Hello,

We sell above-ground pools and want our own robotic cleaner to go with them: a corded, tracked machine that cleans the floor by itself. Most of our customers now push a vacuum pole about and give up by July. We plan on 60,000 a year, at a factory cost of no more than 130 euros without the supply.

The pools are round, up to 7 m across and 1.5 m deep, with a soft liner that gets slippery. In one 90-minute cycle every part of the floor should be crossed about three times. It must hold 2 litres of debris, catch silt down to 0.15 mm, and be emptied from above without turning it over. Owners should be able to change a worn brush without tools.

It has to run from our existing poolside supply: 24 V DC, 120 W, tripping above 5 A, with a 12 m floating two-core cable, 9 mm thick. The cable must not wind itself up.

It should fit a shelf space 440 mm square and 270 mm high, and weigh at most 7 kg dry. People will lift it by its handle full of water (allow 300 N), haul it in by the cable (100 N), push on the free edge of whatever opens (25 N), and set it down hard on a front wheel (150 N). It lives in chlorinated water and strong sun, and the electrics must be IP68. With everything open, no gap wider than 6 mm may lead to the pump's moving parts.

We mould, press sheet metal, weld and assemble ourselves. Around us are die casters, turners, spring makers, rubber and foam converters, extruders, foundries, board assemblers and motor makers.

Regards,
Product management, pools

**Design reasoning**

**What the pool asks for**

A 7 m pool has 38 m² of floor. Three passes in 90 minutes with a brush about 240 mm wide need 0.09 m/s without any turns. Turns will take a good part of the time, so I aim at twice that speed.

The supply gives 5 A for everything. Water at 1.5 m presses with 15 kPa on any dry box. The hard cases on land are the 300 N lift, the 100 N haul on the cable and the 150 N knock on a front wheel.

**Grip without ballast**

Under water the cleaner should weigh only some 10 N, which is little on a slippery liner. Steel ballast costs about 1.2 kg for each further 10 N, and the design stands at 6.3 kg against a limit of 7. So the pump does the work: it draws water up through the floor and throws it out through the lid, and the reaction presses the tracks down.

**Pump in front, basket behind**

A shallow filter under the pump would shorten the machine, but it could only come out from below, and the owner must not turn the cleaner over. I put the sealed motor box, 208 x 102 mm, in front and the basket behind it, where it lifts straight out under a rear-hinged lid. Both stand in a chassis 290 mm wide over its walls, with the tracks outside.

The basket holds about 2.7 litres (188 x 110 x 139 mm, less 0.18 for its inlet chimney). Its four panels carry polyester mesh with 0.1 mm openings. A flap on the chimney keeps the dirt in. Springs press the basket's rim to the lid's liner, and a foam gasket seals the inlet below.

**One gearmotor for two tracks and a brush**

Two gearmotors would steer simply, but they add a second motor, shaft seal and bridge. The cost aim decides for one.

It turns at 120 rpm and drives a 12-tooth pinion in a 52-tooth ring gear inside the left front wheel. That wheel turns at 28 rpm and moves the track 392 mm a turn, so the cleaner runs at 0.18 m/s. A second pinion in the same ring drives the brush at 120 rpm, and its tips move at about twice the travel speed.

The motor gives 0.8 N m rated. With 0.2 N m allowed for the brush, 0.6 x 52/12 / 0.0624 m leaves 42 N of track pull. At the 1.6 N m peak the pinion's teeth carry 1.6 / 0.012 = 133 N over a 20 mm face.

**Steering by reversing**

The left track turns the left rear wheel. A sprung saw-tooth dog passes its torque to a 10 mm hexagon shaft, which drives the right rear wheel and so the right track. In reverse this dog slips. A second dog, keyed to the chassis, then holds the right wheel, and the cleaner swings round its standing right track until a gyro reads the new heading. If one wheel took all 42 N, the torque would be 1.4 N m: 33 N on each of six teeth at 7.3 mm radius.

The price is that it always turns the same way. I expect 33 to 77 twists a cycle, and the cable probably loops from about 17. A bought swivel with a two-pole slip ring, just beyond the cable's float, lets them out.

**The pump and its guard**

A 24 V motor, 63 x 95 mm, stands upright in a well of the box and turns a 62 mm axial impeller at 2,800 rpm. I estimate 13 m³/h at 0.14 N m, against 0.15 rated; both need a test.

A lid switch would add another sealed contact. Instead, bars over the impeller and legs round its intake leave slots of 5.2 mm at most. The legs stand askew and spin the water against the impeller, so that it leaves with little swirl.

**Keeping the motors dry**

The O-rings lie between a spigot and the mouth of the wall, squeezed from 3 to 2.3 mm, so the clips need not press on them. Water pressure pushes the cover shut. The clips' worst case is the sun: 40 K of warming raises the air by 14 kPa, which on the 0.0187 m² inside the mouth is 262 N, or 44 N for each of six clips. Twin-lip seals close both shafts. The drive shaft also has an acetal bushing next to its pinion.

**Materials and processes**

At 60,000 a year nearly everything is injection moulded, with 0.6 degrees of draft and walls of about 2.5 mm in the covers.
- Shell, lid, trim, handle and chassis are ASA, for the sun. Large side slides form the chassis's wheel posts and rear arms.
- The motor box, its cover and the impeller are glass-filled PP, which is stiff and takes up little water.
- Wheels and pinions are acetal. The wheel bushings are HDPE, run wet and need no seals.
- Tracks are TPU. They are stretched over the wheels at about 10 N a run, with no tensioner.
- The brush has two like TPE half mats, buttoned round an extruded PVC tube.
- Flaps, skirt and grommet are moulded EPDM; the gasket is die-cut foam.
- The cross shaft is turned from 316 hexagon bar. Springs are 304 wire.

Left and right share one mould each for tracks, wheels, bushings and caps, which also serves the cost.

**Current, cable and board**

The pump takes 2.8 A and the drive 0.7 A. The board holds them to 3.5 and 1.4 A, so together they stay at 4.9 A. It also carries the gyro and a 5 A fuse, and reads a stall from the drive's current. The cable enters through a grommet in the top cover, is clamped by a collar, and ends in a keyed plug on the box. A slack loop lets the cover be lifted off.

**Assembly and service**

The motor unit is built and clipped shut on the bench, then set into the chassis with its nose through the left wall. The drive pinion, trim, shell and top cover follow, then the brush from below, the cross shaft, dogs, wheels and tracks, the basket and lid, and last the cable's float and swivel. Wheels come off after a snap cap and one screw.

**Check against the brief**

- Size: met, 382 x 400 x 242 mm in 440 x 440 x 270. Mass: met, 6.3 kg of 7, without the supply's 12 m cable.
- Coverage: to be tested. Without turns it sweeps 235 m², six floors. I estimate turns at 18 degrees a second with a clean basket and 7 when half clogged, which brings it to just over three. With a blind basket it hardly turns, so the mesh area needed for a full cycle's silt must be worked out.
- Slippery liner: grip not shown. The pump's thrust and the liner's friction must be set against the pull needed to drive and turn.
- Debris: met, 2.7 litres against 2, lifted out from above.
- Silt: to be tested. The mesh stops 0.1 mm, but perhaps a quarter of the flow enters by the hull's seams and misses the basket; the widest seams need a seal.
- Brush change: no tools needed; the pull on the tabs is to be tested.
- Supply: met when running, 3.5 A of 5. With both motors at their limits it takes 4.9 A, so close to the trip that this is to be tested, and the limits lowered by the shunts' tolerance.
- Cable winding: to be tested with the swivel.
- IP68: to be tested.
- 300 N lift: 150 N on each handle screw, about 1.1 MPa in its thread; the grip and shell are to be tested.
- 100 N on the cable: to be tested. Two tongues and two screws hold the top cover.
- 25 N on the open lid: to be tested, and the weakest spot. 25 N x 235 mm, from the latch's front edge, on heels at most 5.2 mm behind the pins gives at least 1.1 kN over four knuckles. The stress in knuckles and cheeks is still to be worked out, and the heels should reach further back.
- 150 N on a front wheel: to be tested. The post sees only 150 x 24.5 / 958 mm³ = 4 MPa, but the wheel's spokes and the chassis wall behind the post are not worked out.
- Gaps to the impeller: met, 5.2 mm against 6.
- Chlorine and sun: to be tested, above all the acetal wheels and gears and the tracks' stretch over the seasons. The 304 springs can pit, and should change to 316.
- Cost: not costed, so the 130 euros stay open until all parts are priced. One gearmotor, shared moulds and the missing lid switch serve it; the swivel works against it.

design.py (build123d, millimetres) builds the pieces and their assembly, and ends with product, the parts list, where each made piece names the folder of its shop programs. Its other words: bodies: what moves as one, the first standing still; joins: how the copies of a body hold; joints: a tree, each at 0 in the pose drawn; after: joints that move first; holds_by: the pair that keeps a setting, or hand, or load; stops: copies that meet at the end of a range; couples: gears, screws, belts and cables; followers: pushed along until they touch; rolls: how it runs on the floor; springs: their two ends; cables: drawn only; order: each copy with the way it comes from, and how far; show: about six seconds of the product at work; comes_out: pulls right out; along: threaded on before the wire is fixed; limbs: a latch, tab or flap that bends as part of its piece; yearly: how many are made in a year; spec: the ratings, loads, sizes and flows of such a product; drives: what moves each axis. Part 1 of 3:

FILE: design.py
"""Corded, tracked pool cleaner: x to the right, y to the rear, z up; the origin lies on the floor under the front axle."""
from functools import cache
from itertools import accumulate
from math import acos, atan, copysign, cos, degrees, dist, exp, hypot, pi, radians, sin, sqrt, tan

from build123d import *


WALL = 2.5
DRAFT = 0.6
SLOPE = tan(radians(DRAFT))
GAP = 0.15  # the covers close on each other to this, since the hull is the pump's suction room
SIDES = (-1, 1)
CORNER_R, ROOT_R = 1.25, 0.6  # inside corners between walls, and at the roots of ribs and bosses
SHUT_OFF = 4  # an edge on which the mould's halves shut leans by this
LEAN = tan(radians(SHUT_OFF))

# Screws for plastics: pilot, clearance hole, boss
PILOT, CLEAR, BOSS = 3.4, 4.6, 8.6  # 4.2 mm
SMALL_PILOT, SMALL_CLEAR, SMALL_BOSS = 2.8, 3.9, 7.2  # 3.5 mm

# Tracks and wheels
TRACK_W, TRACK_X = 35, 170.5
TRACK_PITCH, TRACK_TEETH = 9.8, 92
BELT, TREAD, LUG_H, LUG_W = 2.8, 2.2, 3.6, 26
FRONT_TEETH, REAR_TEETH = 40, 22
RIM_PROUD = 0.1  # the drafted teeth of a rim stand this far into the track at their outer end
FRONT_R, REAR_R = (n * TRACK_PITCH / 2 / pi for n in (FRONT_TEETH, REAR_TEETH))
FRONT_Z, REAR_Z = (r + BELT / 2 + TREAD for r in (FRONT_R, REAR_R))
WHEELBASE, PULL = 296, 1.2  # the track is drawn free, and each wheel pulls its end out by this: 4.8 mm of length, 10 N a run
FRONT_TURN = 178  # where the first tread rib stands on the front wheel
RIM_Z, FLANGE_Z, CAP_Z = 8, 39, 44  # these and the next lie outward from the chassis wall
POST_D, POST_L, POST_FOOT, BUSH_D = 25, 35, 1, 30.4
WHEEL_FACE, FLANGE_IN = FLANGE_Z + WALL, BELT / 2  # the flanges end this far inside the pitch line
FRONT_CAP_R, WINDOW_R, CATCH_Z = FRONT_R - 2.6, 49, 36
WHEEL_GATE, GATE_PAD_D, GATE_FLAT = (53.5, 0, WHEEL_FACE + 0.5), 4.4, 0.7  # gates keep off the track: a pad under the cap, and a flat on the cap's rim
REAR_WEB_Z, REAR_RECESS_R, REAR_HUB_D, REAR_SEAT_D, REAR_BUSH_L = 31, 20, 17.6, 23.4, 22
GUIDE_FROM, GUIDE_TO, GUIDE_PLAY = 28, 215, 0.6  # a rail inboard of the lugs, along the upper run

# Steering. A saw-tooth dog is sprung against the hub of each rear wheel. Forward, the left wheel drives the cross shaft by its dog
# and the right wheel slips over its own. In reverse the left wheel slips, and the right one is held by its dog, which is keyed to the chassis:
# the cleaner swings round the standing right track until the gyro reads the new heading. It always turns the same way, so its cable has a swivel.
SHAFT_AF, SPINDLE_D, SPINDLE_HOLE, SPINDLE_END = 10, 8, 8.2, REAR_WEB_Z + WALL + 0.3
DOG_TEETH, DOG_RISE, DOG_RAMP, DOG_D, DOG_BORE, DOG_L = 6, 2, 5, 16.8, 12.4, 12
HUB_END = REAR_WEB_Z - REAR_BUSH_L
DOG_FACE = HUB_END - DOG_RISE
DOG_KEY_W, DOG_KEY_R, SEAT_FLOOR, SHIM_T = 2.6, 9.2, 2.9, 1

# Gears: module 2, 20 degrees
MODULE, PINION_TEETH, RING_TEETH, SHIFT, BACKLASH = 2, 12, 52, 0.2, 0.4
GEAR_CENTRES = MODULE * (RING_TEETH - PINION_TEETH) / 2
PINION_W, RING_ADDENDUM = 20, 1.05  # contact ratio 1.4, and 1.2 with all play taken up
DRIVE_ANGLE, BRUSH_ANGLE = 30, 239
DRIVE_Y, DRIVE_Z = GEAR_CENTRES * cos(radians(DRIVE_ANGLE)), FRONT_Z + GEAR_CENTRES * sin(radians(DRIVE_ANGLE))
BRUSH_Y, BRUSH_Z = GEAR_CENTRES * cos(radians(BRUSH_ANGLE)), FRONT_Z + GEAR_CENTRES * sin(radians(BRUSH_ANGLE))

# Brush
BITE = 1.2  # the fins are drawn straight; the floor bends them by this, with some 3 N of the cleaner's 10 N under water
BRUSH_R, MAT_R, TUBE_D, TUBE_WALL = BRUSH_Z + BITE, 22.2, 40, 2
FIN_ROWS, FINS, FIN_PITCH, FIN_SLIT = 14, 19, 12.7, 1.1
BRUSH_L = FINS * FIN_PITCH - FIN_SLIT
BRUSH_TURN = 180  # the seam of the mat
LIP_R, LIP_T, TABS, TAB_PITCH, TAB_L, TAB_R, TAB_T = 27.7, 2.4, 6, 38, 22, 24.5, 1.8
PLUG_X, PLUG_CUP, JOURNAL_D, HEX_AF = 120.5, 6, 14, 8
HOLDER_X, HOLDER_W, HOLDER_BORE, BRUSH_BUSH_L = 136.4, 11, 18.4, 14
TAIL_SCREW_Y, PLATE_SCREW = 24, (-10, 24)  # one screw into the floor, and one through the wheel plate, from the brush's axis

# Chassis
SIDE, FLOOR, BACK, TUB_TOP, TUB_CORNER = 145, 16, 257, 158, 30
HOOD_R, PLATE_R, ARM_X = 35, 56, 122
CHIN_RIBS, CHIN_PITCH, CHIN_TOP, CHIN_X = 35, 6.9, 84.4, 119.5
NOSE_HOLE, SPRUE_Y = 25.3, 120
TUB_RIM = [(-70, CHIN_TOP), (-42, CHIN_TOP), (-34, 90.8), (2, 124.8), (8, 129.2), (11, 133.7), (14, 138.8), (19, 146.6), (24, 152.2), (32, 159.1), (42, 164.9), (53, 169.7),
           (64, 172.7), (75, 174.4), (86, 175.3), (97, 175.9), (109.5, 176), (109.8, TUB_TOP), (400, TUB_TOP)]  # it follows the inside of the shell
THROAT_W, THROAT_L, THROAT_TOP, THROAT_WALL = 130, 22, 46, 2.4
GASKET_Z, GASKET_W, GASKET_T = 29, 6, 4  # the basket squeezes it to 3
SHELL_WELLS, SHELL_WELL_Z = [(s * 72, -18) for s in SIDES], 124
PIER_YS, TRIM_POST_Z, PIER_TOP = (150, 208), 154, 139
TRIM_POSTS, PIERS = ([(s * x, y) for s in SIDES for y in PIER_YS] for x in (130, SIDE - 12.4))
UNIT_FEET, UNIT_FOOT_Z = [(s * 78, y) for s in SIDES for y in (28, 80)], 42
FLOAT_AT = [(s * 126, 92) for s in SIDES]

# Skin. Plan outlines at even heights: z, half width, front, rear, fullness in front and behind
WAIST_Y = 115
DOME = [(80, 168, -50, 296, 4.3, 4.4), (100, 166, -48, 295, 3.7, 4.4), (120, 164.5, -45, 294, 3.3, 4.4), (140, 161.5, -40, 292, 3.25, 4.4), (160, 155.5, -33, 290, 3.25, 4.3),
        (180, 146, -24, 286, 3.15, 4.0), (200, 131.5, -10, 280, 3.0, 3.6), (220, 113, 10, 272, 2.9, 3.3), (240, 91, 36, 261, 2.9, 3.1), (260, 66, 66, 247, 2.9, 3.0)]
# Centre lines of the top and of the hand recess: y, z, how far both shift at the crease, and the lid's hump
CREASE_X = 105
CROWN = [(-64, 108, 4, 0, 0), (-48, 140, 12, -2, 0), (-35, 167, 17, -1, 0), (-21, 187, 18, -2, 0), (-5, 200, 14, -5, 0), (12, 208.5, 12, -6, 0), (32, 215, 8, -6, 0),
         (56, 221, 4, -4, 0), (87, 228, 0, -4, 0), (130, 234.5, 0, -3, 1), (180, 237, 0, -3, 4.5), (230, 235, 0, -3, 4.5), (270, 229, 0, -4, 1), (310, 220, 0, -5, 0)]
SCOOP = [(-45.5, 85, 9, 0, 0), (-44, 103, 9, 0, 0), (-40.5, 120, 9, 0, 0), (-35.5, 135, 9, 0, 0), (-27, 144, 7, 1, 0), (-12, 148, 0, 4, 0), (5, 151, -8, 6, 0), (18, 158, -14, 6, 0),
         (28, 172, -17, 4, 0), (37, 188, -19, 2, 0), (46, 205, -19, 0, 0), (54, 222, -19, 0, 0), (65, 246, -19, 0, 0)]
RECESS = [(0, 103), (33, 103.6), (58, 106), (76, 112.5), (87, 124), (93.5, 143), (99.5, 167), (104.5, 190), (107.5, 215), (110, 250)]  # half of its outline from the front
SHELF_X, SHELF_Y, SHELF_Z = 81, -3, 178
# Seams, seen from the side
SEAM_Y = 86.5
SHELL_EDGE = [(-120, 85), (-42, 85), (-34, 91), (2, 125), (20, 138.5), (106, 169)]
LID_SEAM = [(106, 169), (SEAM_Y, 222), (SEAM_Y, 290)]
LID_EDGE = [(106, 169), (146, 183), (229, 172), (262, 179), (360, 179)]
TRIM_EDGE = [(-40, 139), (20, 139), (40, 138.5), (141, 118), (200, 125), (254, 131), (360, 131)]
FLARE = [(150, 21), (174, 31), (180, 42), (179, 90), (175, 141), (158, 196), (150, 196)]
FLARE_DROP = 0.14
HANDLE_BACK = [(0, 12), (40, 12.6), (70, 15.5), (90, 20.5), (110, 29)]  # half of its rear edge in plan
HANDLE_UNDER = [(0, 187), (35, 186.4), (62, 184.5), (80, 180.5), (91, 173.5), (102, 162)]  # half of its lower edge from the front
HANDLE_SCREWS, HANDLE_WALL, HANDLE_GAP = [(s * 89, 6) for s in SIDES], 3.5, 0.4
COVER_X, COVER_BACK, COVER_LEDGE, POCKET_Z, POCKET_BACK = 102, 115.6, 216, 204, 94
COVER_SCREWS = [(s * 95, 100) for s in SIDES]
TONGUE_X, TONGUE_W, TONGUE = 58, 10, [(12, 149.2), (19, 160.4), (19, 166), (20.2, 166), (20, 157.2), (14.1, 147.9)]
PLENUM_X = 60  # the walls that lead the pump's water to the lid
SHELL_TABS, SHELL_TAB_Z = [(s * 126, 119) for s in SIDES], 185.5
OPENING_X, OPENING_BACK = 112, 250
CABLE_D, CABLE_X, CABLE_Y, GROMMET_Z, GROMMET_HOLE = 9, 86, 66, 219, 18
GROMMET_SEAT = Pos(CABLE_X, CABLE_Y, GROMMET_Z) * Rot(X=13)

# Lid and latch
LID_BLEND = 12
HINGE_X, HINGE_Y, HINGE_Z, LID_OPEN = 50, 288, 185, 100
KNUCKLE_W, CHEEK_W, HINGE_PITCH = 4.4, 3.4, 8.4  # two knuckles between three cheeks
HINGE_PIN_D, HINGE_PIN_L, HINGE_SEAT, HINGE_EYE = 4, 20, 3.94, 4.25  # knurled pins, drawn plain: the knurl bites into the seat
NOTCH_W = 2 * HINGE_PITCH + CHEEK_W + 1.6
LATCH_PIN_D, LATCH_PIN_L, LATCH_SEAT, LATCH_EYE = 3, 70, 2.94, 3.25
LATCH_W, LATCH_FRONT, LATCH_Y, LATCH_Z, LATCH_OPEN = 118, 54, 70, 217, 12
HOOK_X, HOOK_W, LUG_X, LUG_T = 30, 4.4, 25.7, 3.6
SPRING_Y, SPRING_FOOT, SPRING_HEAD = 79.5, 208, 221.5
GROOVES = [(40 + 12 * k, 20 + 11 * k, 226 + 8 * k) for k in range(4)]  # half width in front, at the rear, and the rear's y
NICK_XS, NICK_Y, NICK_L = (-56, -42, 42, 56), 101, 18  # short grooves behind the latch
LINER_SCREWS, LINER_BOSS_Z = [(s * 86, y) for s in SIDES for y in (136, 212)], 208

# Filter basket
BASKET_Y, BASKET_W, BASKET_L, BASKET_BOTTOM, BASKET_TOP = 182, 196, 118, 34.5, 183.5
BASKET_DRAFT, BASKET_WALL, PANEL_T, MESH_T = 1, 2.2, 3, 0.4
BASKET_H = BASKET_TOP - BASKET_BOTTOM
BASKET_SEATS, BASKET_DROP = [(s * 97, BASKET_Y + t * 38) for s in SIDES for t in SIDES], 0.6  # all that a clogged basket can sink
BASKET_SPRINGS = [(s * 82, BASKET_Y + t * 42) for s in SIDES for t in SIDES]
BASKET_SCREWS = [(s * (BASKET_W / 2 + 5.5), t * (BASKET_L / 2 - 9)) for s in SIDES for t in SIDES]
BAIL_DROP, BAIL_T, BAIL_PIN, BAIL_REACH = 6, 8, 5.4, 86
BAIL_ARM, BAIL_STOP = 4.4, (-15, -BAIL_T / 2)
CHIMNEY_H, FLAP_T = 30, 1.8
FLAP_PLUGS = [(x, 19) for x in (-50, 0, 50)]
SKIRT_W, SKIRT_L = 230, 62
SKIRT_PLUGS = [(x, t * (SKIRT_L / 2 - 5)) for x in (-104, -52, 0, 52, 104) for t in SIDES]
DRAIN_Y, DRAIN_PLUGS = 236, [(x, -12) for x in (-54, -18, 18, 54)]

# Sealed motor unit
BOX_W, BOX_L, BOX_R, BOX_Y, BOX_WALL, BOX_BOTTOM, BOX_TOP = 208, 102, 40, 53, 3.6, 56, 124.4
BELT_OUT, BELT_T = 5, 3.6
CORD, GLAND, GLAND_L, CAP_T, COLLAR_L = 3, 2.3, 4, 3.6, 4  # each O-ring lies between a spigot and the mouth of its wall, and is squeezed 23 %
LEAD_L, LEAD_ANGLE = 2.6, 20  # the mouth's chamfer opens wider than the ring, and a shoulder on the spigot pushes the ring past it
LEAD_W, GLAND_END = LEAD_L * tan(radians(LEAD_ANGLE)), LEAD_L + GLAND_L
SPIGOT_L = GLAND_END + 2.5
COVER_RIB_XS, WELL_BOTTOM = (-64, -35, 35, 64), 24
DECK = BOX_TOP + CAP_T
BARREL_R, NOSE_FACE, BEAD_X = 27.5, 126.4, 110
BOX_MOUTH, BARREL_MOUTH = 2.1, 25.5
NOSE_L, NOSE_STOP = SIDE + 3 - NOSE_FACE, 15.4
CLIP_XS, CLIP_W, RIDGE = (-50, 0, 50), 14, 0.8
PUMP_Y, PUMP_D, PUMP_L, PUMP_PCD = 64, 63, 95, 40
GEARBOX_D, GEARBOX_PCD = 42, 33
SHAFT_D, SHAFT_FLAT, SEAL_D, SEAL_W = 8, 3, 19, 7  # lip seal 8 x 19 x 7
IMPELLER_D, IMPELLER_Z, BLADES = 62, 143, 3
DUCT_BOTTOM, DUCT_THROAT, DUCT_TOP, DUCT_EARS = 146, 165, 188, [(s * 54, 74) for s in SIDES]
DUCT_R, DUCT_WALL, BELL_R, BELL_RIM, BELL_T = IMPELLER_D / 2 + 0.8, 2.2, 6, 40.5, 2  # the shroud's bore, and its bell mouth
FUNNEL_TOP, FUNNEL_CORNER = [(35, 30), (59, 113.5)], 12  # half of its outline: it spreads toward the lid
GUARD_BARS, GUARD_PITCH, GUARD_T, GUARD_LEGS = 9, 6.6, 1.4, 32  # bars over the impeller and legs round its intake: slots of 5.2 keep a child's finger out
LEG_R, LEG_W, LEG_T, LEG_SKEW = 36.5, 6.5, 1.6, 25  # the legs spin the water against the impeller, so that it leaves with little swirl
BOARD_AT, BOARD_W, BOARD_L, BOARD_T, BOARD_CORNER = (66, BOX_Y, 72), 56, 72, 1.6, 8
BOARD_HOLES = [(-23, -31), (17, -31), (-23, 31), (17, 31)]
POUCH_AT, SOCKET_AT, PLUG_OUTLET = (-59, 80), (80, 66), (16, 0, 20.5)
SOCKET_FLAT, SOCKET_TURN = 7, 20
CABLE_FLOAT_AT, LOOP_R = (60, 400, 29.7), 29
SWIVEL_D, SWIVEL_L, SWIVEL_CAP_D, SWIVEL_CAP_L, SWIVEL_GLAND_D, SWIVEL_GLAND_L = 32, 66, 36, 10, 18, 12
SWIVEL_AT = (-42, CABLE_FLOAT_AT[1], SWIVEL_CAP_D / 2)
CABLE_PLUG_AT = (-170, *SWIVEL_AT[1:])


def cut(*tools):
    add(list(tools), mode=Mode.SUBTRACT)


def keep(tool):
    add(tool, mode=Mode.INTERSECT)


def blend(radius, *rooms, shortest=6):
    """Rounds the sharp inside corners that lie within any of these rooms: ranges of x (on either side), y and z."""
    def within(point, room):
        return all(min(ends) - 0.05 <= v <= max(ends) + 0.05 for v, ends in zip((abs(point.X), point.Y, point.Z), room) if ends)

    sides = {}
    for face in faces():
        for edge in face.edges():
            if any(all(within(edge.position_at(t), room) for t in (0, 0.3, 0.5, 1)) for room in rooms) and edge.length > shortest:
                sides.setdefault(edge, []).append(face.normal_at(edge @ 0.5))
    fillet([edge for edge, (a, *b) in sides.items() if b and a.cross(b[0]).dot(edge % 0.5) < -0.5], radius)


def cone(d, z0, z1, at=(0, 0), draft=DRAFT):
    """A round boss or core, d across at z0, that narrows toward z1."""
    plane = Plane((*at, z0), x_dir=(1, 0, 0), z_dir=(0, 0, 1 if z1 > z0 else -1))
    h = abs(z1 - z0)
    return Solid.make_cone(d / 2, d / 2 - h * tan(radians(draft)), h, plane) if draft else Solid.make_cylinder(d / 2, h, plane)


def rod(d, z0, z1, at=(0, 0)):
    return cone(d, z0, z1, at, 0)


def lead_in(d, z, way, at=(0, 0)):
    """What chamfers the mouth of a bore that runs that way from z."""
    return cone(d + 1.2, z, z + way, at, 45)


def lead_on(d, z, way):
    """What chamfers the end of a spigot that runs that way from z."""
    return turned((d / 2 - 0.6, z), (d / 2 + 0.6, z), (d / 2 + 0.6, z + way * 1.2))


def pilot(d, mouth, end, at=(0, 0)):
    """A cored hole for a thread-forming screw."""
    return cone(d + 0.15, mouth, end, at)


def pad(w, l, z0, z1, at=(0, 0), r=0, draft=DRAFT):
    """A rectangular pad, rib or core, w by l at z0, that narrows toward z1."""
    grow = max(-abs(z1 - z0) * tan(radians(draft)), 0)
    wide, narrow = (z1, z0) if grow else (z0, z1)
    with BuildPart() as p:
        with BuildSketch(Plane((*at, wide), x_dir=(1, 0, 0), z_dir=(0, 0, narrow - wide))):
            RectangleRounded(w + 2 * grow, l + 2 * grow, r + grow) if r else Rectangle(w + 2 * grow, l + 2 * grow)
        extrude(amount=abs(z1 - z0), taper=abs(draft))
    return p.part


def block(x0, x1, y0, y1, z0, z1):
    return Solid.make_box(abs(x1 - x0), abs(y1 - y0), abs(z1 - z0), Plane((min(x0, x1), min(y0, y1), min(z0, z1))))


def turned(*profile):
    """A solid of revolution about z from (radius, z) corners."""
    with BuildPart() as p:
        with BuildSketch(Plane.XZ):
            Polygon(*profile, align=None)
        revolve(axis=Axis.Z)
    return p.part


def prism(outline, a, b, plane=Plane.YZ):
    """An outline drawn on the plane, extruded from a to b along its normal."""
    with BuildPart() as p:
        with BuildSketch(plane.offset(a)):
            Polygon(*outline, align=None)
        extrude(amount=b - a, dir=plane.z_dir)
    return p.part


def fin(outline, thick, x=0, root=max):
    """A rib with this side view, thick at its root (its top or its bottom), with draft along z."""
    ys, zs = zip(*outline)
    z0, z1 = (max(zs) + 0.1, min(zs) - 0.1) if root is max else (min(zs) - 0.1, max(zs) + 0.1)
    with BuildPart() as p:
        add(pad(thick, max(ys) - min(ys) + 20, z0, z1, (x, (max(ys) + min(ys)) / 2)))
        keep(prism(outline, x - thick, x + thick))
    return p.part


def web(a, b, thick, z0, z1):
    """A rib from a to b in plan, thick at z0."""
    return Plane((*a, 0), x_dir=(b[0] - a[0], b[1] - a[1], 0), z_dir=(0, 0, 1)).location * pad(dist(a, b), thick, z0, z1, (dist(a, b) / 2, 0))


def hexagon(af, z0, z1, draft=DRAFT):
    with BuildPart() as p:
        for z, less in ((z0, 0), (z1, abs(z1 - z0) * tan(radians(draft)))):
            with BuildSketch(Plane.XY.offset(z)):
                RegularPolygon(af / 2 - less, 6, major_radius=False)
        loft(ruled=True)
    return p.part


def outboard(side, y, z, turn=0, x=SIDE):
    """The place of a piece whose z points outward on that side; turn runs from +y toward +z."""
    return Plane((side * x, y, z), x_dir=(0, cos(radians(turn)), sin(radians(turn))), z_dir=(side, 0, 0)).location


def polar(r, angle):
    return r * cos(radians(angle)), r * sin(radians(angle))


def both_halves(half):
    return [(-x, v) for x, v in half[:0:-1]] + list(half)


def under(line, lift=0, reach=300):
    """All that lies under a line of the side view."""
    return prism([(y, z + lift) for y, z in line] + [(line[-1][0], -100), (line[0][0], -100)], -reach, reach)


def behind_seam(shift=0):
    return prism([(y + shift, z) for y, z in LID_SEAM] + [(420, 290), (420, -100), (LID_SEAM[0][0] + shift, -100)], -300, 300)


# The skin: a dome, crowned on top, with a hand recess in front. Each body can be set in by a wall's thickness.


def set_in(grid, inset, along, closed=False):
    """Moves a grid of points square to their surface by inset, each within its own row's plane."""
    out = []
    for i, row in enumerate(grid):
        before, after, n = grid[max(i - 1, 0)], grid[min(i + 1, len(grid) - 1)], len(row)
        out.append([])
        for j, point in enumerate(row):
            run = row[(j + 1) % n] - row[j - 1] if closed else row[min(j + 1, n - 1)] - row[max(j - 1, 0)]
            inward = along.cross(run).normalized()
            step = after[j] - before[j]
            out[-1].append(point + inward * inset * hypot(1, step.dot(inward) / step.dot(along)))
    return out


@cache
def dome(inset=0):
    grid = []
    for z, half, front, rear, full, rear_full in DOME:
        row = []
        for k in range(48):
            c, s = polar(1, 90 + 360 * k / 48)
            n, depth = (rear_full, rear - WAIST_Y) if s > 0 else (full, WAIST_Y - front)
            r = (abs(c) ** n + abs(s) ** n) ** (-1 / n)
            row.append(Vector(half * r * c, WAIST_Y + depth * r * s, z))
        grid.append(row)
    rows = set_in(grid, inset, Vector(0, 0, 1), closed=True)
    return Solid.make_loft([Wire([Edge.make_spline(row, periodic=True, parameters=list(range(49)))]) for row in rows])


def crowned(line, power, half, inset):
    """All behind and under a centre line that shifts toward both sides."""
    xs = [half * k / 6 for k in range(-6, 7)]
    grid = [[Vector(x, y + dy * abs(x / CREASE_X) ** power, z + dz * abs(x / CREASE_X) ** power + hump * exp(-(x / 36) ** 2)) for y, z, dy, dz, hump in line] for x in xs]
    steps = [0, *accumulate(dist(a[:2], b[:2]) for a, b in zip(line, line[1:]))]
    wires = []
    for x, row in zip(xs, set_in(grid, inset, Vector(-1, 0, 0))):
        corners = [row[-1], Vector(x, 340, row[-1].Z), Vector(x, 340, 60), Vector(x, row[0].Y, 60), row[0]]
        wires.append(Wire([Edge.make_spline(row, parameters=steps), *(Edge.make_line(a, b) for a, b in zip(corners, corners[1:]))]))
    return Solid.make_loft(wires)


@cache
def crown(inset=0):
    return crowned(CROWN, 2, 174, inset)


@cache
def scoop(inset=0):
    return crowned(SCOOP, 4, 114, inset)


@cache
def recess(inset=0):
    """The hand recess, with a shelf for the handle at each end."""
    outline = set_in([[Vector(x, y, z) for x, z in both_halves(RECESS)] for y in (0, 1)], inset, Vector(0, 1, 0))[0]
    with BuildPart() as p:
        with BuildSketch(Plane.XZ.offset(80)):
            with BuildLine():
                edge = Spline([(v.X, v.Z) for v in outline])
                Line(edge @ 0, edge @ 1)
            make_face()
        extrude(amount=-160)
        cut(scoop(inset))
        for s in SIDES:
            cut(pad(60 - 2 * inset, 70 - 2 * inset, SHELF_Z - inset, 130, (s * (SHELF_X + 30), SHELF_Y + 35), r=7 - inset, draft=-3))
    return p.part


@cache
def hull(inset=0):
    with BuildPart() as p:
        add(dome(inset))
        keep(crown(inset))
    return p.part


@cache
def skin(inset=0):
    with BuildPart() as p:
        add(hull(inset))
        cut(recess(inset))
    return p.part


def behind_handle(shift, half, z0=140, draft=0):
    """All behind the handle's rear edge in plan, within a half width."""
    with BuildPart() as p:
        with BuildSketch(Plane.XY.offset(z0)):
            with BuildLine():
                edge = Spline([(x, y + shift) for x, y in both_halves(HANDLE_BACK)])
                Polyline(edge @ 0, ((edge @ 0).X, 130), ((edge @ 1).X, 130), edge @ 1)
            make_face()
        extrude(amount=120, dir=(0, tan(radians(draft)), 1))
        keep(block(-half, half, -20, 140, z0, 270))
    return p.part


# Covers


def plate_notch(side, grow=0):
    """Room for a wheel plate in the shell's lower edge."""
    high, inner, outer = PLATE_R + 2, SIDE - 6 - grow, SIDE + 10
    ends = [(inner, FRONT_Z + high), (outer, FRONT_Z + high), (outer + high * LEAN, FRONT_Z), (inner - high * LEAN, FRONT_Z)]
    return outboard(side, 0, FRONT_Z) * rod(2 * (PLATE_R + 0.5 + grow), -20, 20) & prism([(side * x, z) for x, z in ends], -70, 70, Plane.XZ)


def make_front_shell():
    with BuildPart() as p:
        add(skin())
        cut(skin(WALL))
        cut(behind_seam(-GAP))
        cut(under(SHELL_EDGE + [(130, SHELL_EDGE[-1][1])]))
        cut(behind_handle(1, COVER_X + GAP))
        cut(*(plate_notch(s) for s in SIDES))
        with BuildPart() as inside:
            for at in SHELL_WELLS:
                add(cone(BOSS + 0.5, 156, SHELL_WELL_Z, at))
            for (x, y), (tab_x, tab_y) in zip(COVER_SCREWS, SHELL_TABS):
                s, top = (1 if x > 0 else -1), COVER_LEDGE - WALL
                add(fin([(56, 230), (SEAM_Y - GAP, 230), (SEAM_Y - GAP, top + 8.5), (SEAM_Y + 2.7, top), (y + 4, top), (y + 3.7, top - 15), (66, top - 15)], 2.4, s * (COVER_X + 2.2)))
                add([web((x, y), (s * (COVER_X + 2.2), to), 2.4, top, top - 14) for to in (y, SEAM_Y + 1.5)])
                add(web((s * (COVER_X + 2.2), SEAM_Y - 2.2), (tab_x - s * 7, SEAM_Y - 2.2), 2.6, 228, top - 14))
                add(cone(BOSS, top, top - 16, (x, y)))
                for t in SIDES:  # a channel that straddles the trim's boss
                    add(fin([(56, 222), (SEAM_Y - GAP - 0.1, 222), (98.8, SHELL_TAB_Z + WALL), (tab_y + 7, SHELL_TAB_Z + WALL), (tab_y + 6.8, 180), (108, 172), (72, 172)], 2.9, tab_x + t * 7))
                add(block(tab_x - 7, tab_x + 7, 99.5, tab_y + 6.5, SHELL_TAB_Z, SHELL_TAB_Z + WALL))
            keep(skin(WALL / 2))
        boss_roots, channels = ((65, 80), (-25, -10), (SHELL_WELL_Z, 150)), ((118, 134), (99, 127), (SHELL_TAB_Z,) * 2)
        blend(ROOT_R, boss_roots, channels)
        cut(*(pilot(PILOT, SHELL_WELL_Z, SHELL_WELL_Z + 20, at) for at in SHELL_WELLS), *(pilot(PILOT, COVER_LEDGE - WALL - 16, COVER_LEDGE, at) for at in COVER_SCREWS),
            *(rod(CLEAR, SHELL_TAB_Z - 1, SHELL_TAB_Z + 3, at) for at in SHELL_TABS), *(rod(CLEAR, SHELF_Z - 4, SHELF_Z + 1, at) for at in HANDLE_SCREWS))
    return p.part


def round_floor(room, inset):
    """A pocket with its floor's corners rounded, or the outside of its wall, which is this thick."""
    with BuildPart() as p:
        add(room)
        fillet(edges().group_by(Axis.Z)[0], CORNER_R + inset)
    return p.part


def latch_pocket(inset=0):
    return round_floor(pad(LATCH_W + 3 + 2 * inset, 2 * (POCKET_BACK - 20 + inset), POCKET_Z - inset, 250, (0, 20), r=4 + inset, draft=-1), inset)


@cache
def cover_body(inset=0):
    """The skin between the creases, with the latch's pocket, the ledge under the lid and a flat seat for the grommet."""
    with BuildPart() as p:
        add(crown(inset))
        keep(scoop(inset))
        keep(block(-108, 108, 0, 125, 140, 250))
        cut(latch_pocket(inset))
        cut(round_floor(pad(300, 100, COVER_LEDGE - inset, 250, (0, SEAM_Y - GAP - inset + 50), draft=-1), inset))
        cut(GROMMET_SEAT * cone(28.4 + 1.6 * inset, -inset, 8, draft=-15))
    return p.part


def make_top_cover():
    with BuildPart() as p:
        add(cover_body())
        cut(cover_body(WALL))
        keep(prism([(0, 140), (COVER_BACK, 140), (COVER_BACK, 250), (0, 250)], -120, 120))
        blend(CORNER_R, ((), (POCKET_BACK, COVER_BACK), (COVER_LEDGE - WALL,) * 2), ((), (45, 48), (POCKET_Z - WALL - 1, POCKET_Z + 3)))
        blend(ROOT_R, ((60, 110), (80, SEAM_Y), (COVER_LEDGE, 230)))
        keep(behind_handle(1 + GAP, COVER_X))
        with BuildPart() as duct_walls:
            for s in SIDES:
                add(fin([(34, 216), (COVER_BACK, 216), (COVER_BACK - 0.4, DUCT_TOP + 0.05), (34, DUCT_TOP + 0.05)], 2.2, s * PLENUM_X))
            keep(cover_body(WALL / 2))
        with BuildPart() as dam:  # rises to the lid round the latch's pocket, and shuts it off from the hull
            add(pad(LATCH_W + 9.4, 2 * (POCKET_BACK - 80 + 3.2), COVER_LEDGE - 1, 232, (0, 80), r=7))
            cut(latch_pocket(), block(-80, 80, 60, SEAM_Y - 1.5, 200, 240))
            keep(crown(WALL + GAP))
        with BuildPart() as tongues:  # they reach under the shell, and hold the front down when the cable is pulled
            add([fin(TONGUE, TONGUE_W, s * TONGUE_X) for s in SIDES])
            keep(cover_body(WALL / 2))
        for s in SIDES:
            cut(block(s * HOOK_X - 4, s * HOOK_X + 4, LATCH_Y - 12.5, LATCH_Y - 1.8, POCKET_Z - 4, POCKET_Z + 1))
        for at in COVER_SCREWS:
            cut(rod(CLEAR, COVER_LEDGE - 4, COVER_LEDGE + 1, at))
        cut(rod(GROMMET_HOLE, GROMMET_Z - 8, GROMMET_Z + 5, (CABLE_X, CABLE_Y)))
    return p.part


def under_handle(lift=0):
    with BuildPart() as p:
        with BuildSketch(Plane.XZ.offset(60)):
            with BuildLine():
                edge = Spline([(x, z + lift) for x, z in both_halves(HANDLE_UNDER)])
                Polyline(edge @ 0, (-115, 130), (115, 130), edge @ 1)
            make_face()
        extrude(amount=-110)
    return p.part


def make_handle():
    with BuildPart() as p:
        add(crown())
        keep(block(-109, 109, -50, 25, 155, 230))
        cut(behind_handle(-0.6, 112, 160, 1))
        with BuildPart(mode=Mode.SUBTRACT) as hollow:
            add(crown(HANDLE_WALL))
            keep(block(-111, 111, -52, 42, 150, 230))
            cut(behind_handle(0.3 - HANDLE_WALL, 114, 145, -DRAFT))
            for x in (-66, -44, -11, 11, 44, 66):
                cut(pad(1.9, 90, 212, 180, (x, 0)))
            cut(pad(132, 2.8, 212, 180, (0, 2)))  # a spine between the ribs
        cut(under_handle())
        keep(recess(-HANDLE_GAP))
        with BuildPart() as bosses:
            for at in HANDLE_SCREWS:
                add([cone(BOSS + 0.5, 206, SHELF_Z, at), pad(2.6, 26, 206, SHELF_Z, at), pad(16, 2.6, 206, SHELF_Z, at)])
            keep(crown(WALL / 2))
            cut(behind_handle(-1.5, 114))
        for at in HANDLE_SCREWS:
            cut(pilot(PILOT, SHELF_Z, SHELF_Z + 15, at))
        for s in SIDES:  # vents
            cut(pad(5, 3, 200, 215, (s * 24, 7), r=1.2, draft=-1))
    return p.part


def roof(lift=0, half=230):
    """All under the trim's lower edge, which falls outward over the tracks."""
    with BuildPart() as p:
        for y, z in TRIM_EDGE:
            with BuildSketch(Plane.XZ.offset(-y)):
                low = z + lift - FLARE_DROP * (half - SIDE)
                Polygon((-half, 0), (half, 0), (half, low), (SIDE, z + lift), (-SIDE, z + lift), (-half, low), align=None)
        loft(ruled=True)
    return p.part


TRIM_TOP = [(0, 131.3)] + SHELL_EDGE[-2:] + LID_EDGE[1:]
LEDGE_FRONT = 110
BRACING = [(22, 253), (HINGE_X, 287.6), (78, 253), (102, 279), (122, 252.4)]  # zigzag ribs that carry the hinges' twist to the sides


def make_trim_frame():
    with BuildPart() as p:
        add(dome())
        keep(under(TRIM_TOP, -GAP))
        with BuildPart(mode=Mode.SUBTRACT) as hollow:
            add(dome(WALL))
            with BuildPart(mode=Mode.SUBTRACT) as ledge:
                add(block(-200, 200, LEDGE_FRONT, 320, 150, 200))
                cut(under(TRIM_TOP, -GAP - WALL))
        blend(CORNER_R, ((), (LID_EDGE[1][0], LID_EDGE[2][0]), (160, 190)), ((), (LID_EDGE[3][0], 320), (160, 190)))
        with BuildPart() as flares:
            for s in SIDES:
                add(prism([(s * x, y) for x, y in FLARE], 100, 150, Plane.XY))
            keep(roof(WALL + 0.3))
            keep(under(TRIM_TOP, -GAP))
            cut(dome(WALL / 2))
        cut(roof())
        with BuildPart() as spigot:
            for less, z0, z1, draft in ((0, 186, TUB_TOP - 2, DRAFT), ((188 - TUB_TOP) * SLOPE, TUB_TOP - 2, TUB_TOP - 5, 15)):
                add(pad(2 * (SIDE - 2 - less), 2 * (BACK - 80 - 2.5 - less), z0, z1, (0, 80), r=TUB_CORNER - 2.2 - less, draft=draft))
            cut(pad(2 * SIDE - 9.2, 2 * (BACK - 80 - 5.1), TUB_TOP - 6, 187, (0, 80), r=TUB_CORNER - 4.8))
            cut(prism([(-120, 140), (LEDGE_FRONT + 1, 140), (LEDGE_FRONT, 190), (-120, 190)], -160, 160))
            keep(under(TRIM_TOP, -GAP - WALL / 2))
        blend(CORNER_R, ((0, SIDE - TUB_CORNER + 1), (BACK - 6, BACK - 5), (TUB_TOP + 5, 190)))
        with BuildPart() as wells:
            add([cone(14.6, 186, TRIM_POST_Z, at) for at in TRIM_POSTS])
            keep(under(TRIM_TOP, -GAP - WALL / 2))
        for at in TRIM_POSTS:
            cut(cone(9.2, TRIM_POST_Z + WALL, 190, at, -DRAFT), rod(CLEAR, TRIM_POST_Z - 1, TRIM_POST_Z + 4, at))
        for at in SHELL_TABS:
            add([cone(BOSS, 172, SHELL_TAB_Z, at), cone(BOSS, 172, SHELL_TAB_Z - 18, at)])
            cut(pilot(PILOT, SHELL_TAB_Z - 18, SHELL_TAB_Z, at))
        blend(CORNER_R, ((120, 132), (113, 125), (160, 180)))
        cut(pad(2 * OPENING_X, 2 * (OPENING_BACK - 80), 160, 190, (0, 80), r=14, draft=0))
        with BuildPart(mode=Mode.SUBTRACT) as finger_dents:
            with BuildSketch(Plane.YZ.offset(-170)):
                Polygon((116, 190), (122, 160), (158, 164), (176, 190), align=None)
                fillet(vertices().sort_by(Axis.Y)[:2], 7)
            extrude(amount=340, dir=(1, 0, 0))
            cut(dome(1))
        top, wide = LID_EDGE[-1][1] - GAP, 2 * HINGE_PITCH + CHEEK_W + 2.4
        with BuildPart() as hinge_blocks:
            for s in SIDES:
                add(pad(wide, 2 * 6.4, TRIM_EDGE[-1][1], top, (s * HINGE_X, HINGE_Y)))
            cut(dome(WALL / 2))
        for s in SIDES:
            cut(*(pad(7.6, 2 * 9.6, TRIM_EDGE[-1][1] - 1, top - WALL, (s * HINGE_X + t * 4.9, HINGE_Y - 5.6)) for t in SIDES))
            for t in (-1, 0, 1):
                add(fin([(HINGE_Y - 4.8, top - 1), (HINGE_Y + 4.6, top - 1), (HINGE_Y + 4.4, HINGE_Z + 2), (HINGE_Y + 2, HINGE_Z + 4.5), (HINGE_Y - 2, HINGE_Z + 4.5), (HINGE_Y - 4.5, HINGE_Z + 2)],
                        CHEEK_W, s * HINGE_X + t * HINGE_PITCH, min))
            cut(outboard(s, HINGE_Y, HINGE_Z, x=HINGE_X) * rod(HINGE_SEAT, -NOTCH_W / 2, NOTCH_W / 2))
        with BuildPart() as bracing:
            add([web((s * x0, y0), (s * x1, y1), 2.2, 180, TUB_TOP + 1) for s in SIDES for (x0, y0), (x1, y1) in zip(BRACING, BRACING[1:])])
            keep(under(TRIM_TOP, -GAP - WALL / 2))
            keep(dome(WALL / 2))
    return p.part


def groove_line(front, rear, y, width):
    """A strip round the lid's hump, open toward the front."""
    with BuildSketch() as strip:
        for grow, mode in ((width / 2, Mode.ADD), (-width / 2, Mode.SUBTRACT)):
            with BuildSketch(mode=mode):
                Polygon((-front - grow, 100), (front + grow, 100), (rear + 8 + grow, y + grow), (-rear - 8 - grow, y + grow), align=None)
                fillet(vertices().sort_by(Axis.Y)[2:], y - 214 + grow)
    return strip.sketch


def heel(lever):
    """The point of a knuckle that lands on the trim this far behind the pin when the lid is open."""
    r = hypot(lever, HINGE_Z - LID_EDGE[-1][1] + GAP)
    y, z = polar(r, LID_OPEN - degrees(acos(lever / r)))
    return HINGE_Y + y, HINGE_Z + z


HEEL = [heel(2.6), heel(5.2)]
KNUCKLE_XS = [s * HINGE_X + t * HINGE_PITCH / 2 for s in SIDES for t in SIDES]


@cache
def lid_body(inset=0):
    """The rear of the hull, with its crease blended."""
    with BuildPart() as p:
        add(hull(inset))
        keep(block(-200, 200, 60 - inset, 320, 160 - inset, 260))
        fillet([edge for edge in edges() if (edge @ 0.5).Z > 215 and (edge @ 0.5).Y > SEAM_Y], LID_BLEND - inset)
    return p.part


def bracket_room(y0, y1):
    """The width of the wall that carries the latch, from the spring's shelf upward."""
    half, shelf, high = LUG_X + LUG_T / 2, SPRING_FOOT - WALL, 40
    return prism([(-half, shelf), (half, shelf), (half + high * LEAN, shelf + high), (-half - high * LEAN, shelf + high)], -y1, -y0, Plane.XZ)


def hinge_notch(side):
    """Room for a hinge's cheeks in the lid's lower edge."""
    half, top, high = NOTCH_W / 2 - 0.3, HINGE_Z + 8, 23
    return prism([(side * HINGE_X + x, z) for x, z in ((-half, top), (half, top), (half + high * LEAN, top - high), (-half - high * LEAN, top - high))], -300, 9 - HINGE_Y, Plane.XZ)


def make_lid():
    shelf = SPRING_FOOT - WALL
    with BuildPart() as p:
        add(lid_body())
        cut(lid_body(WALL))
        keep(behind_seam())
        cut(under([(60, LID_EDGE[0][1])] + LID_EDGE))
        with BuildPart(mode=Mode.SUBTRACT) as grooves:
            for k, (front, rear, y) in enumerate(GROOVES):
                extrude(groove_line(front, rear, y, 4), amount=260, dir=(0, 0, 1))
            keep(block(-100, 100, 124, 270, 215, 260))
            add([pad(1.4, NICK_L, 215, 240, (x, NICK_Y), r=0.6, draft=0) for x in NICK_XS])
            with BuildPart(mode=Mode.SUBTRACT) as groove_floors:  # where they are left out, the water leaves
                add(crown(1))
                for s in SIDES:
                    cut(block(s * 3, s * 70, 206, 256, 200, 270))
        cut(pad(34, 22, 225, 250, (0, 208), r=6, draft=-1))
        with BuildPart() as inside:
            for at in LINER_SCREWS:
                add(cone(SMALL_BOSS + 0.6, 240, LINER_BOSS_Z, at))
            add(pad(2 * PLENUM_X + 12, 2.2, 236, COVER_LEDGE + GAP, (0, COVER_BACK - 1.1)))
            add(prism([(SEAM_Y, 230), (SEAM_Y + 2.9, 230), (SEAM_Y + 2.6, shelf), (SEAM_Y - 0.28, shelf)], -40, 40) & bracket_room(80, 95))
            add(prism([(SEAM_Y + 1, SPRING_FOOT), (SEAM_Y + 1, shelf), (SPRING_Y - 5.8, shelf), (SPRING_Y - 5.6, LATCH_Z), (SPRING_Y - 3.8, LATCH_Z), (SPRING_Y - 3.6, SPRING_FOOT)], -LUG_X, LUG_X))
            add([fin([(260.8, 232), (261, 220), (270, 197), (HINGE_Y - 9.8, HINGE_Z + 3), (HINGE_Y, HINGE_Z + 9), (HINGE_Y, 232)], 3.4, x) for x in KNUCKLE_XS])  # ribs from the knuckles
            keep(lid_body(WALL / 2))
        boss_roots, shelf_root, bracket_root = ((80, 92), (130, 220), (220, 240)), ((0, LUG_X), (SEAM_Y - 1, SEAM_Y + 1), (SPRING_FOOT,) * 2), ((0, 32), (SEAM_Y + 2, SEAM_Y + 4), (220, 240))
        blend(ROOT_R, boss_roots, shelf_root, bracket_root)  # small, or the polished face would sink over them
        for s in SIDES:  # lugs for the latch's pin, and notches for the hinges
            add(fin([(LATCH_Y - 7.3, shelf), (SEAM_Y + 1, shelf), (SEAM_Y + 1, LATCH_Z), (LATCH_Y + 4, LATCH_Z), (LATCH_Y + 2, LATCH_Z + 3.2), (LATCH_Y - 2, LATCH_Z + 3.2), (LATCH_Y - 4, LATCH_Z), (LATCH_Y - 7, LATCH_Z)],
                    LUG_T, s * LUG_X, min))
            cut(hinge_notch(s))
            cut(outboard(s, LATCH_Y, LATCH_Z, x=LUG_X) * rod(LATCH_SEAT, -3, 3))
        for x in KNUCKLE_XS:
            add(fin([(HINGE_Y - 10.4, HINGE_Z + 16), (HINGE_Y - 10, HINGE_Z + 2), (HINGE_Y - 2, HINGE_Z - 4.8), (HINGE_Y + 2, HINGE_Z - 4.8), (HINGE_Y + 4.8, HINGE_Z - 2),
                     *HEEL, (HINGE_Y - 7.5, HINGE_Z + 16)], KNUCKLE_W, x))
            cut(outboard(1, HINGE_Y, HINGE_Z, x=x) * rod(HINGE_EYE, -3, 3))
        add(cone(4.2, SPRING_FOOT - 1, SPRING_FOOT + 3, (0, SPRING_Y)))
        cut(*(pilot(SMALL_PILOT, LINER_BOSS_Z, LINER_BOSS_Z + 21, at) for at in LINER_SCREWS))
    return p.part


LINER_FLOOR, LINER_FRONT, LINER_BACK, LINER_LIP, LINER_WALL = BASKET_TOP + WALL, COVER_BACK - 0.2, 257, 3.6, 2.2


def liner_room(inset=0):
    return round_floor(pad(198 - 2 * inset, 2 * (LINER_BACK - 60 - inset), LINER_FLOOR + inset, 250, (0, 60), r=24 - inset, draft=-SHUT_OFF), LINER_WALL - inset)


def behind_liner_front():
    return prism([(LINER_FRONT, 180), (300, 180), (300, 260), (LINER_FRONT + 1, 260)], -120, 120)


def make_lid_liner():
    """Closes the basket, and leads the pump's water from the duct to the lid's outlet."""
    with BuildPart() as p:
        add(liner_room())
        with BuildPart(mode=Mode.SUBTRACT) as tray:
            add(liner_room(LINER_WALL))
            cut(*(pad(80, 23, LINER_FLOOR + 1, 252, (s * (PLENUM_X + 38.1), LINER_FRONT - 8.6)) for s in SIDES))  # front walls, which close on the ends of the top cover's walls
        blend(CORNER_R, ((PLENUM_X - 2, 110), (LINER_FRONT + 2, LINER_FRONT + 3), ()))
        keep(behind_liner_front())
        keep(lid_body(WALL + GAP))
        with BuildPart() as lip:  # enters the basket's rim, which stays shut however the basket lies on its springs
            w, l = (size - 4.5 for size in RIM_LIP)
            add(pad(w, l, LINER_FLOOR + 0.5, LINER_FLOOR - LINER_LIP, (0, BASKET_Y), r=2, draft=2))
            cut(pad(w - 3.2, l - 3.2, LINER_FLOOR - LINER_LIP, LINER_FLOOR + 0.5, (0, BASKET_Y), r=1))
            cut(block(BAIL_STOP[0] - 0.3, BAIL_STOP[1] + 0.3, LINER_FRONT, LINER_BACK, BASKET_TOP - 5, LINER_FLOOR + 1))
        add([pad(1.8, 84, LINER_FLOOR + 0.5, LINER_FLOOR - 3, (s * 45, BASKET_Y), r=0.8) for s in SIDES])
        add([cone(13.4, LINER_FLOOR + 1, LINER_BOSS_Z, at, 1) for at in LINER_SCREWS])
        blend(CORNER_R, ((70, 94), (LINER_FRONT + 10, 230), (LINER_FLOOR + LINER_WALL,) * 2))
        blend(ROOT_R, ((0, w / 2 - 1), (BASKET_Y - l / 2 + 1, BASKET_Y + l / 2 - 1), (LINER_FLOOR,) * 2))
        for at in LINER_SCREWS:
            cut(cone(9, LINER_FLOOR, LINER_BOSS_Z - 2.2, at, 1), rod(SMALL_CLEAR, LINER_FLOOR, LINER_BOSS_Z, at))
    return p.part

def make_latch():
    back = SEAM_Y - 2.4
    depth, middle = back - LATCH_FRONT, (0, (back + LATCH_FRONT) / 2)
    catch = POCKET_Z - WALL - 0.2
    stop = LATCH_Z + 12 * tan(radians(LATCH_OPEN))
    with BuildPart() as p:
        add(pad(LATCH_W, depth, 235, 210, middle, r=4, draft=1))
        keep(crown())
        with BuildPart(mode=Mode.SUBTRACT) as hollow:
            add(pad(LATCH_W - 4.6, depth + 8, 205, 235, (0, middle[1] + 6.4), r=2))
            keep(crown(WALL))
        cut(under([(40, 212.5), (LATCH_FRONT + 4, 212.5), (LATCH_Y - 3, LATCH_Z + 2), (back + 2, LATCH_Z + 6)]))
        with BuildPart() as inside:
            for s in SIDES:
                add(fin([(LATCH_Y - 7, 230), (LATCH_Y + 4.4, 230), (LATCH_Y + 4, LATCH_Z - 4), (LATCH_Y - 2.5, LATCH_Z - 6), (LATCH_Y - 2.5, catch), (LATCH_Y + 0.3, catch),
                         (LATCH_Y + 0.2, catch - 1.6), (LATCH_Y - 3, catch - 5), (LATCH_Y - 6.4, catch - 5)], HOOK_W, s * HOOK_X))
                add(pad(5, 2, 230, LATCH_Z, (s * (LUG_X + 1), LATCH_Y - 6)))  # stops on the lid's lugs
                add(pad(3, 2, 230, stop, (s * LUG_X, LATCH_Y + 11)))
            add([cone(7.4, 230, SPRING_HEAD + 0.8, (0, SPRING_Y)), cone(4.2, 230, SPRING_HEAD - 2, (0, SPRING_Y))])
            keep(crown(WALL / 2))
        cut(outboard(1, LATCH_Y, LATCH_Z, x=0) * rod(LATCH_EYE, -40, 40))
    return p.part


# Chassis


def tub(inset=0):
    """The tub in plan. Its side walls stand upright outside, where slides form them."""
    with BuildPart() as p:
        for z in (FLOOR + inset, 178):
            grow = (z - FLOOR) * SLOPE
            side = SIDE - (inset + 1.1 - grow if inset else 0)
            half = [(104 + grow - inset, -70), (139 + grow - inset * 1.1, inset - grow), (side, inset - grow), (side, BACK - 1.6 + grow - inset)]
            with BuildSketch(Plane.XY.offset(z)):
                Polygon(*half, *[(-x, y) for x, y in half[::-1]], align=None)
                fillet(vertices().group_by(Axis.Y)[-1], TUB_CORNER - inset)
        loft(ruled=True)
        with BuildSketch(Plane.YZ.offset(-160)):  # the hood over the brush, and the chin
            with BuildLine():
                r = HOOD_R + inset
                hood = CenterArc((BRUSH_Y, BRUSH_Z), r, 3, 86)
                brow = Line(hood @ 1, (-28.2 + inset * 0.5, 69.2 + inset * 0.9))
                chin = ThreePointArc(brow @ 1, (-31.7 + inset * 0.85, 72.9 + inset * 0.5), (-33 + inset, 78))
                Polyline(chin @ 1, (-35 + inset, 190), (-90, 190), (-90, 0), (BRUSH_Y + r + 1, 0), hood @ 0)
            make_face()
        extrude(amount=320, dir=(1, 0, 0), mode=Mode.SUBTRACT)
    return p.part


def plate_face(shift=0):
    """All outboard of the right wheel plate's inner face."""
    return prism([(SIDE - 2.1 + shift, 10), (260, 10), (260, 200), (SIDE - 2.1 - 190 * SLOPE + shift, 200)], -100, 100, Plane.XZ)


def arm(inset=0, x0=ARM_X):
    """The right rear arm, or its pocket."""
    with BuildPart() as p:
        for x in (x0, SIDE):
            less = inset + (x - ARM_X) * SLOPE * (-1 if inset else 1)
            with BuildSketch(Plane.YZ.offset(x)):
                with BuildLine():
                    end = CenterArc((WHEELBASE, REAR_Z), 19.5 - less, -90, 165)
                    Polyline(end @ 1, (238 + less, 72 - less), (238 + less, REAR_Z - 19.5 + less), end @ 0)
                make_face()
        loft(ruled=True)
    return p.part


def chassis_side():
    """What the right slide forms: wheel plate and post, rail, wing and rear arm."""
    axle, rear = outboard(1, 0, FRONT_Z), outboard(1, WHEELBASE, REAR_Z, x=ARM_X)
    boss_l = SIDE + REAR_WEB_Z - 2.4 - ARM_X
    with BuildPart() as p:
        add(arm())
        keep(prism([(ARM_X + 0.7, 10), (170, 10), (170, 76), (ARM_X, 76)], -330, -230, Plane.XZ))
        with BuildPart(mode=Mode.SUBTRACT) as pocket:
            add(arm(WALL, ARM_X + SEAT_FLOOR))
            cut(outboard(1, 270, REAR_Z, x=ARM_X) * pad(60, 2.2, 0, 21))
        add(rear * cone(REAR_SEAT_D + 5.2, 2, boss_l))
        blend(CORNER_R, ((ARM_X + SEAT_FLOOR,) * 2, (), ()))
        cut(rear * cone(REAR_SEAT_D, boss_l, SEAT_FLOOR), rear * rod(14, -1, 4), rear * lead_in(REAR_SEAT_D, boss_l, -1))
        for turn in (0, 180):  # keys for the stop dog
            add(rear * Rot(Z=REAR_TURN + turn) * pad(3.4, DOG_KEY_W, SEAT_FLOOR - 0.5, SIDE + DOG_FACE - ARM_X, (DOG_KEY_R + 1.7, 0)))
        with BuildPart() as plate:
            add(axle * turned((0, -4), (PLATE_R + 0.1, -4), (PLATE_R - 0.1, 6.5), (PLATE_R - 2.2, 6.5), (PLATE_R - 2.4, 0), (0, 0)))
            blend(CORNER_R, ((SIDE, SIDE), (), ()))
            keep(plate_face())
        add([axle * cone(POST_D, -1, POST_L), axle * cone(42, -1, POST_FOOT, draft=10)])
        cut(axle * cone(POST_D - 4.8, POST_L, POST_FOOT), axle * pad(3.4, 30, POST_L, POST_L - 6.5), axle * lead_on(POST_D - 0.7, POST_L, -1))
        add(axle * cone(BOSS + 0.2, -1, POST_L))
        blend(ROOT_R, ((SIDE, SIDE + POST_FOOT), (-22, 22), (FRONT_Z - 22, FRONT_Z + 22)))
        cut(axle * pilot(PILOT + 0.1, POST_L, POST_FOOT + 1))
        add(outboard(1, 0, FRONT_Z, -TOP_RUN) * pad(GUIDE_TO - GUIDE_FROM, 2.2, -1, TRACK_X - LUG_W / 2 - GUIDE_PLAY - SIDE, ((GUIDE_FROM + GUIDE_TO) / 2, FRONT_R - BELT / 2 - LUG_H / 2), r=1))
        with BuildPart() as wing:
            add(prism([(SIDE - 1, FLOOR), (SIDE + 30, FLOOR), (SIDE + 30, FLOOR + 2.2), (SIDE + 4, FLOOR + 3), (SIDE - 1, FLOOR + 4)], -232, -72, Plane.XZ))
            keep(prism([(SIDE - 2, 72), (SIDE + 31, 75), (SIDE + 31, 223), (SIDE - 2, 226)], 0, 30, Plane.XY))
    return p.part


def throat(grow, z0, z1, draft=DRAFT):
    """The inlet's plan, grown all round."""
    return pad(THROAT_W + 2 * grow, THROAT_L + 2 * grow, z0, z1, (0, BASKET_Y), 2 + grow, draft)


def at_plate_screw(side):
    return outboard(side, BRUSH_Y + PLATE_SCREW[0], BRUSH_Z + PLATE_SCREW[1])


def make_chassis():
    inner, hood_top = FLOOR + WALL, BRUSH_Z + HOOD_R + 2.1
    holder_bosses = [(s * HOLDER_X, TAIL_SCREW_Y) for s in SIDES]
    slot = HOLDER_BORE - 0.1  # it locates the brush's bushing, next to the pinion
    plug_holes = [(x, BASKET_Y + y) for x, y in SKIRT_PLUGS] + [(x, DRAIN_Y + y) for x, y in DRAIN_PLUGS]
    chin = [(x, -45 + 9 * (abs(x) / 118) ** 4) for x in ((k - CHIN_RIBS // 2) * CHIN_PITCH for k in range(CHIN_RIBS))]
    with BuildPart() as p:
        add(tub())
        keep(under(TUB_RIM))
        side = chassis_side()
        add([side, side.mirror(Plane.YZ)])
        arm_roots = [((ARM_X, SIDE - 2), (238, BACK), zs) for zs in ((FLOOR, FLOOR + 3), (67, 72))] + [((), (238, 238.5), ()), ((ARM_X, ARM_X + 1), (BACK - 5, BACK), ())]
        blend(CORNER_R, ((SIDE, SIDE), (-2, 227), (FLOOR, 123)), *arm_roots)
        with BuildPart() as ribs:
            add([outboard(s, 178 + 8 * k, 110, x=0) * pad(2.6, 60, 122, SIDE + WALL) for s in SIDES for k in range(10)])
            keep(pad(2 * SIDE + 5, 2 * (BACK - 100 + 1.6), 78, 142, (0, 100), r=TUB_CORNER + WALL, draft=0))
        blend(ROOT_R, ((SIDE, SIDE + WALL), (170, 222), (76, 145)), shortest=0)
        cut(tub(WALL))
        with BuildPart() as wells_and_piers:
            add([*(cone(15.6, 60, SHELL_WELL_Z, at) for at in SHELL_WELLS), *(pad(30, 20, FLOOR + 1, PIER_TOP, (x + copysign(3, x), y), r=3) for x, y in PIERS)])
            keep(tub(WALL / 2))
        blend(CORNER_R + ROOT_R, *(((SIDE - 4, SIDE - 2), (y + t * 8, y + t * 11), (inner, PIER_TOP)) for y in PIER_YS for t in SIDES))
        blend(CORNER_R, ((), (), (inner, inner)))
        add([*(cone(BOSS, PIER_TOP - 1, TRIM_POST_Z, at) for at in TRIM_POSTS),
             *(cone(14.8, FLOOR + 1, UNIT_FOOT_Z, at) for at in UNIT_FEET), *(cone(SMALL_BOSS - 0.4, FLOOR + 1, FLOOR + 13, at) for at in holder_bosses),
             *(cone(10.6, FLOOR + 1, inner + 5, at, 4) for at in BASKET_SPRINGS), *(pad(w, l, FLOOR + 1, inner + 30, at) for at in FLOAT_AT for w, l in ((12, 2.4), (2.4, 12))),
             *(fin([(BASKET_Y + t * y, z) for y, z in ((62.4, inner - 1), (far, inner - 1), (far - 0.4, 48), (65.5, 48), (62.8, 42))], 2.4, s * 76, min)
               for s in SIDES for t, far in ((-1, 69), (1, 72.4))),  # guides for the basket
             *(pad(2.4, 12, FLOOR + 1, BASKET_BOTTOM - WALL - BASKET_DROP, at) for at in BASKET_SEATS),
             throat(THROAT_WALL, FLOOR + 1, THROAT_TOP), throat(THROAT_WALL + GASKET_W, FLOOR + 1, GASKET_Z),
             cone(4.6, FLOOR + 1, FRONT_Z - PLATE_R - 0.2, (0, SPRUE_Y), 2)])  # the stub of the sprue
        blend(CORNER_R, ((0, 75), (BASKET_Y - 22, BASKET_Y + 22), (inner, GASKET_Z)), ((60, 90), (18, 90), (inner, inner)))
        cut(*(pad(18.6, 15.2, FLOOR, PIER_TOP - WALL, at, r=3) for at in PIERS), *(pilot(PILOT, TRIM_POST_Z, PIER_TOP - 1, at) for at in TRIM_POSTS),
            *(cone(10.8, 60, SHELL_WELL_Z - WALL, at) for at in SHELL_WELLS), *(rod(CLEAR, SHELL_WELL_Z - 3, SHELL_WELL_Z, at) for at in SHELL_WELLS),
            *(cone(10, FLOOR, UNIT_FOOT_Z - WALL, at) for at in UNIT_FEET), *(rod(CLEAR, UNIT_FOOT_Z - 3, UNIT_FOOT_Z, at) for at in UNIT_FEET),
            *(pilot(SMALL_PILOT, FLOOR, FLOOR + 11.5, at) for at in holder_bosses), *(cone(6, inner + 5, inner, at) for at in BASKET_SPRINGS),
            *(rod(4, FLOOR, inner, at) for at in plug_holes), throat(0, FLOOR, THROAT_TOP), throat(GASKET_W, FLOOR, GASKET_Z - WALL),
            outboard(-1, DRIVE_Y, DRIVE_Z) * cone(NOSE_HOLE + 0.2, 8, -6),
            *(at_plate_screw(s) * rod(SMALL_CLEAR, -4, 1) for s in SIDES),
            *(outboard(s, BRUSH_Y, BRUSH_Z - 20) * pad(slot, 40 + slot, 8, -4, r=slot / 2 - 0.1) for s in SIDES))
        blend(CORNER_R, ((), (), (PIER_TOP - WALL,) * 2), ((), (), (GASKET_Z - WALL,) * 2))
        with BuildSketch(Plane.XY.offset(FLOOR)), Locations((0, DRAIN_Y + 3)), GridLocations(16, 0, 8, 1):  # drain grille
            RectangleRounded(12, 16, 2)
        extrude(amount=WALL, mode=Mode.SUBTRACT)
        with BuildPart() as chin_ribs:
            add([fin([(-25.5, hood_top), (y + 6.5, hood_top), (y + 2, 73), (y - 1.5, 93), (-32, 93), (-31.6, 77), (-29.6, 72)], 2.4, x) for x, y in chin])
            add([fin([(-39.6, 76), (-40.2, 93), (-37.6, 93), (-37.9, 76)], CHIN_PITCH, s * 13.5 * CHIN_PITCH) for s in SIDES])
            keep(block(-SIDE, SIDE, -60, 0, 0, CHIN_TOP))
        with BuildPart() as chin_lip:  # shuts the gap to the shell, so that the pump draws from the floor
            add(block(-CHIN_X, CHIN_X, -60, -32.5, CHIN_TOP - 0.4, CHIN_TOP + 4))
            keep(dome(WALL + GAP))
        with BuildSketch(Plane.YZ):
            Polygon((-60, CHIN_TOP + 2.2), (-33, CHIN_TOP + 2.2), (-32.8, 96), (-60, 96), align=None)
            fillet(vertices().group_by(Axis.Y)[0], CORNER_R)
        extrude(amount=CHIN_X, both=True, mode=Mode.SUBTRACT)
    return p.part


def plug_stem(at, z, through=WALL):
    """A mushroom plug on a rubber piece, which is pulled through a 4 mm hole."""
    return Pos(*at, z) * turned((0, -0.5), (2, -0.5), (2, through), (2.8, through), (2.8, through + 0.6), (1.4, through + 3), (0, through + 3))


def make_inlet_skirt():
    """Rubber fingers round the inlet; z = 0 lies on the chassis."""
    with BuildPart() as p:
        with BuildSketch():
            Rectangle(SKIRT_W, SKIRT_L)
            Rectangle(SKIRT_W - 20, SKIRT_L - 20, mode=Mode.SUBTRACT)
        extrude(amount=-2)
        with BuildSketch(Plane.XY.offset(-2)):
            with GridLocations(SKIRT_W / 10, SKIRT_L - 1.6, 10, 2):
                Rectangle(SKIRT_W / 10 - 1.4, 1.6)
            with GridLocations(SKIRT_W - 1.6, 28, 2, 2):
                Rectangle(1.6, 26.6)
        extrude(amount=-7)
        add([plug_stem(at, 0) for at in SKIRT_PLUGS])
    return p.part


GASKET_HOLE = (THROAT_W + 4, THROAT_L + 4, 4)  # width, length and corner: it is stretched over the throat


def make_throat_gasket():
    """Closed-cell foam between the throat's shoulder and the basket's floor."""
    w, l, r = GASKET_HOLE
    with BuildPart() as p:
        with BuildSketch():
            RectangleRounded(w + 2 * GASKET_W, l + 2 * GASKET_W, r + GASKET_W)
            RectangleRounded(w, l, r, mode=Mode.SUBTRACT)
        extrude(amount=GASKET_T)
    return p.part
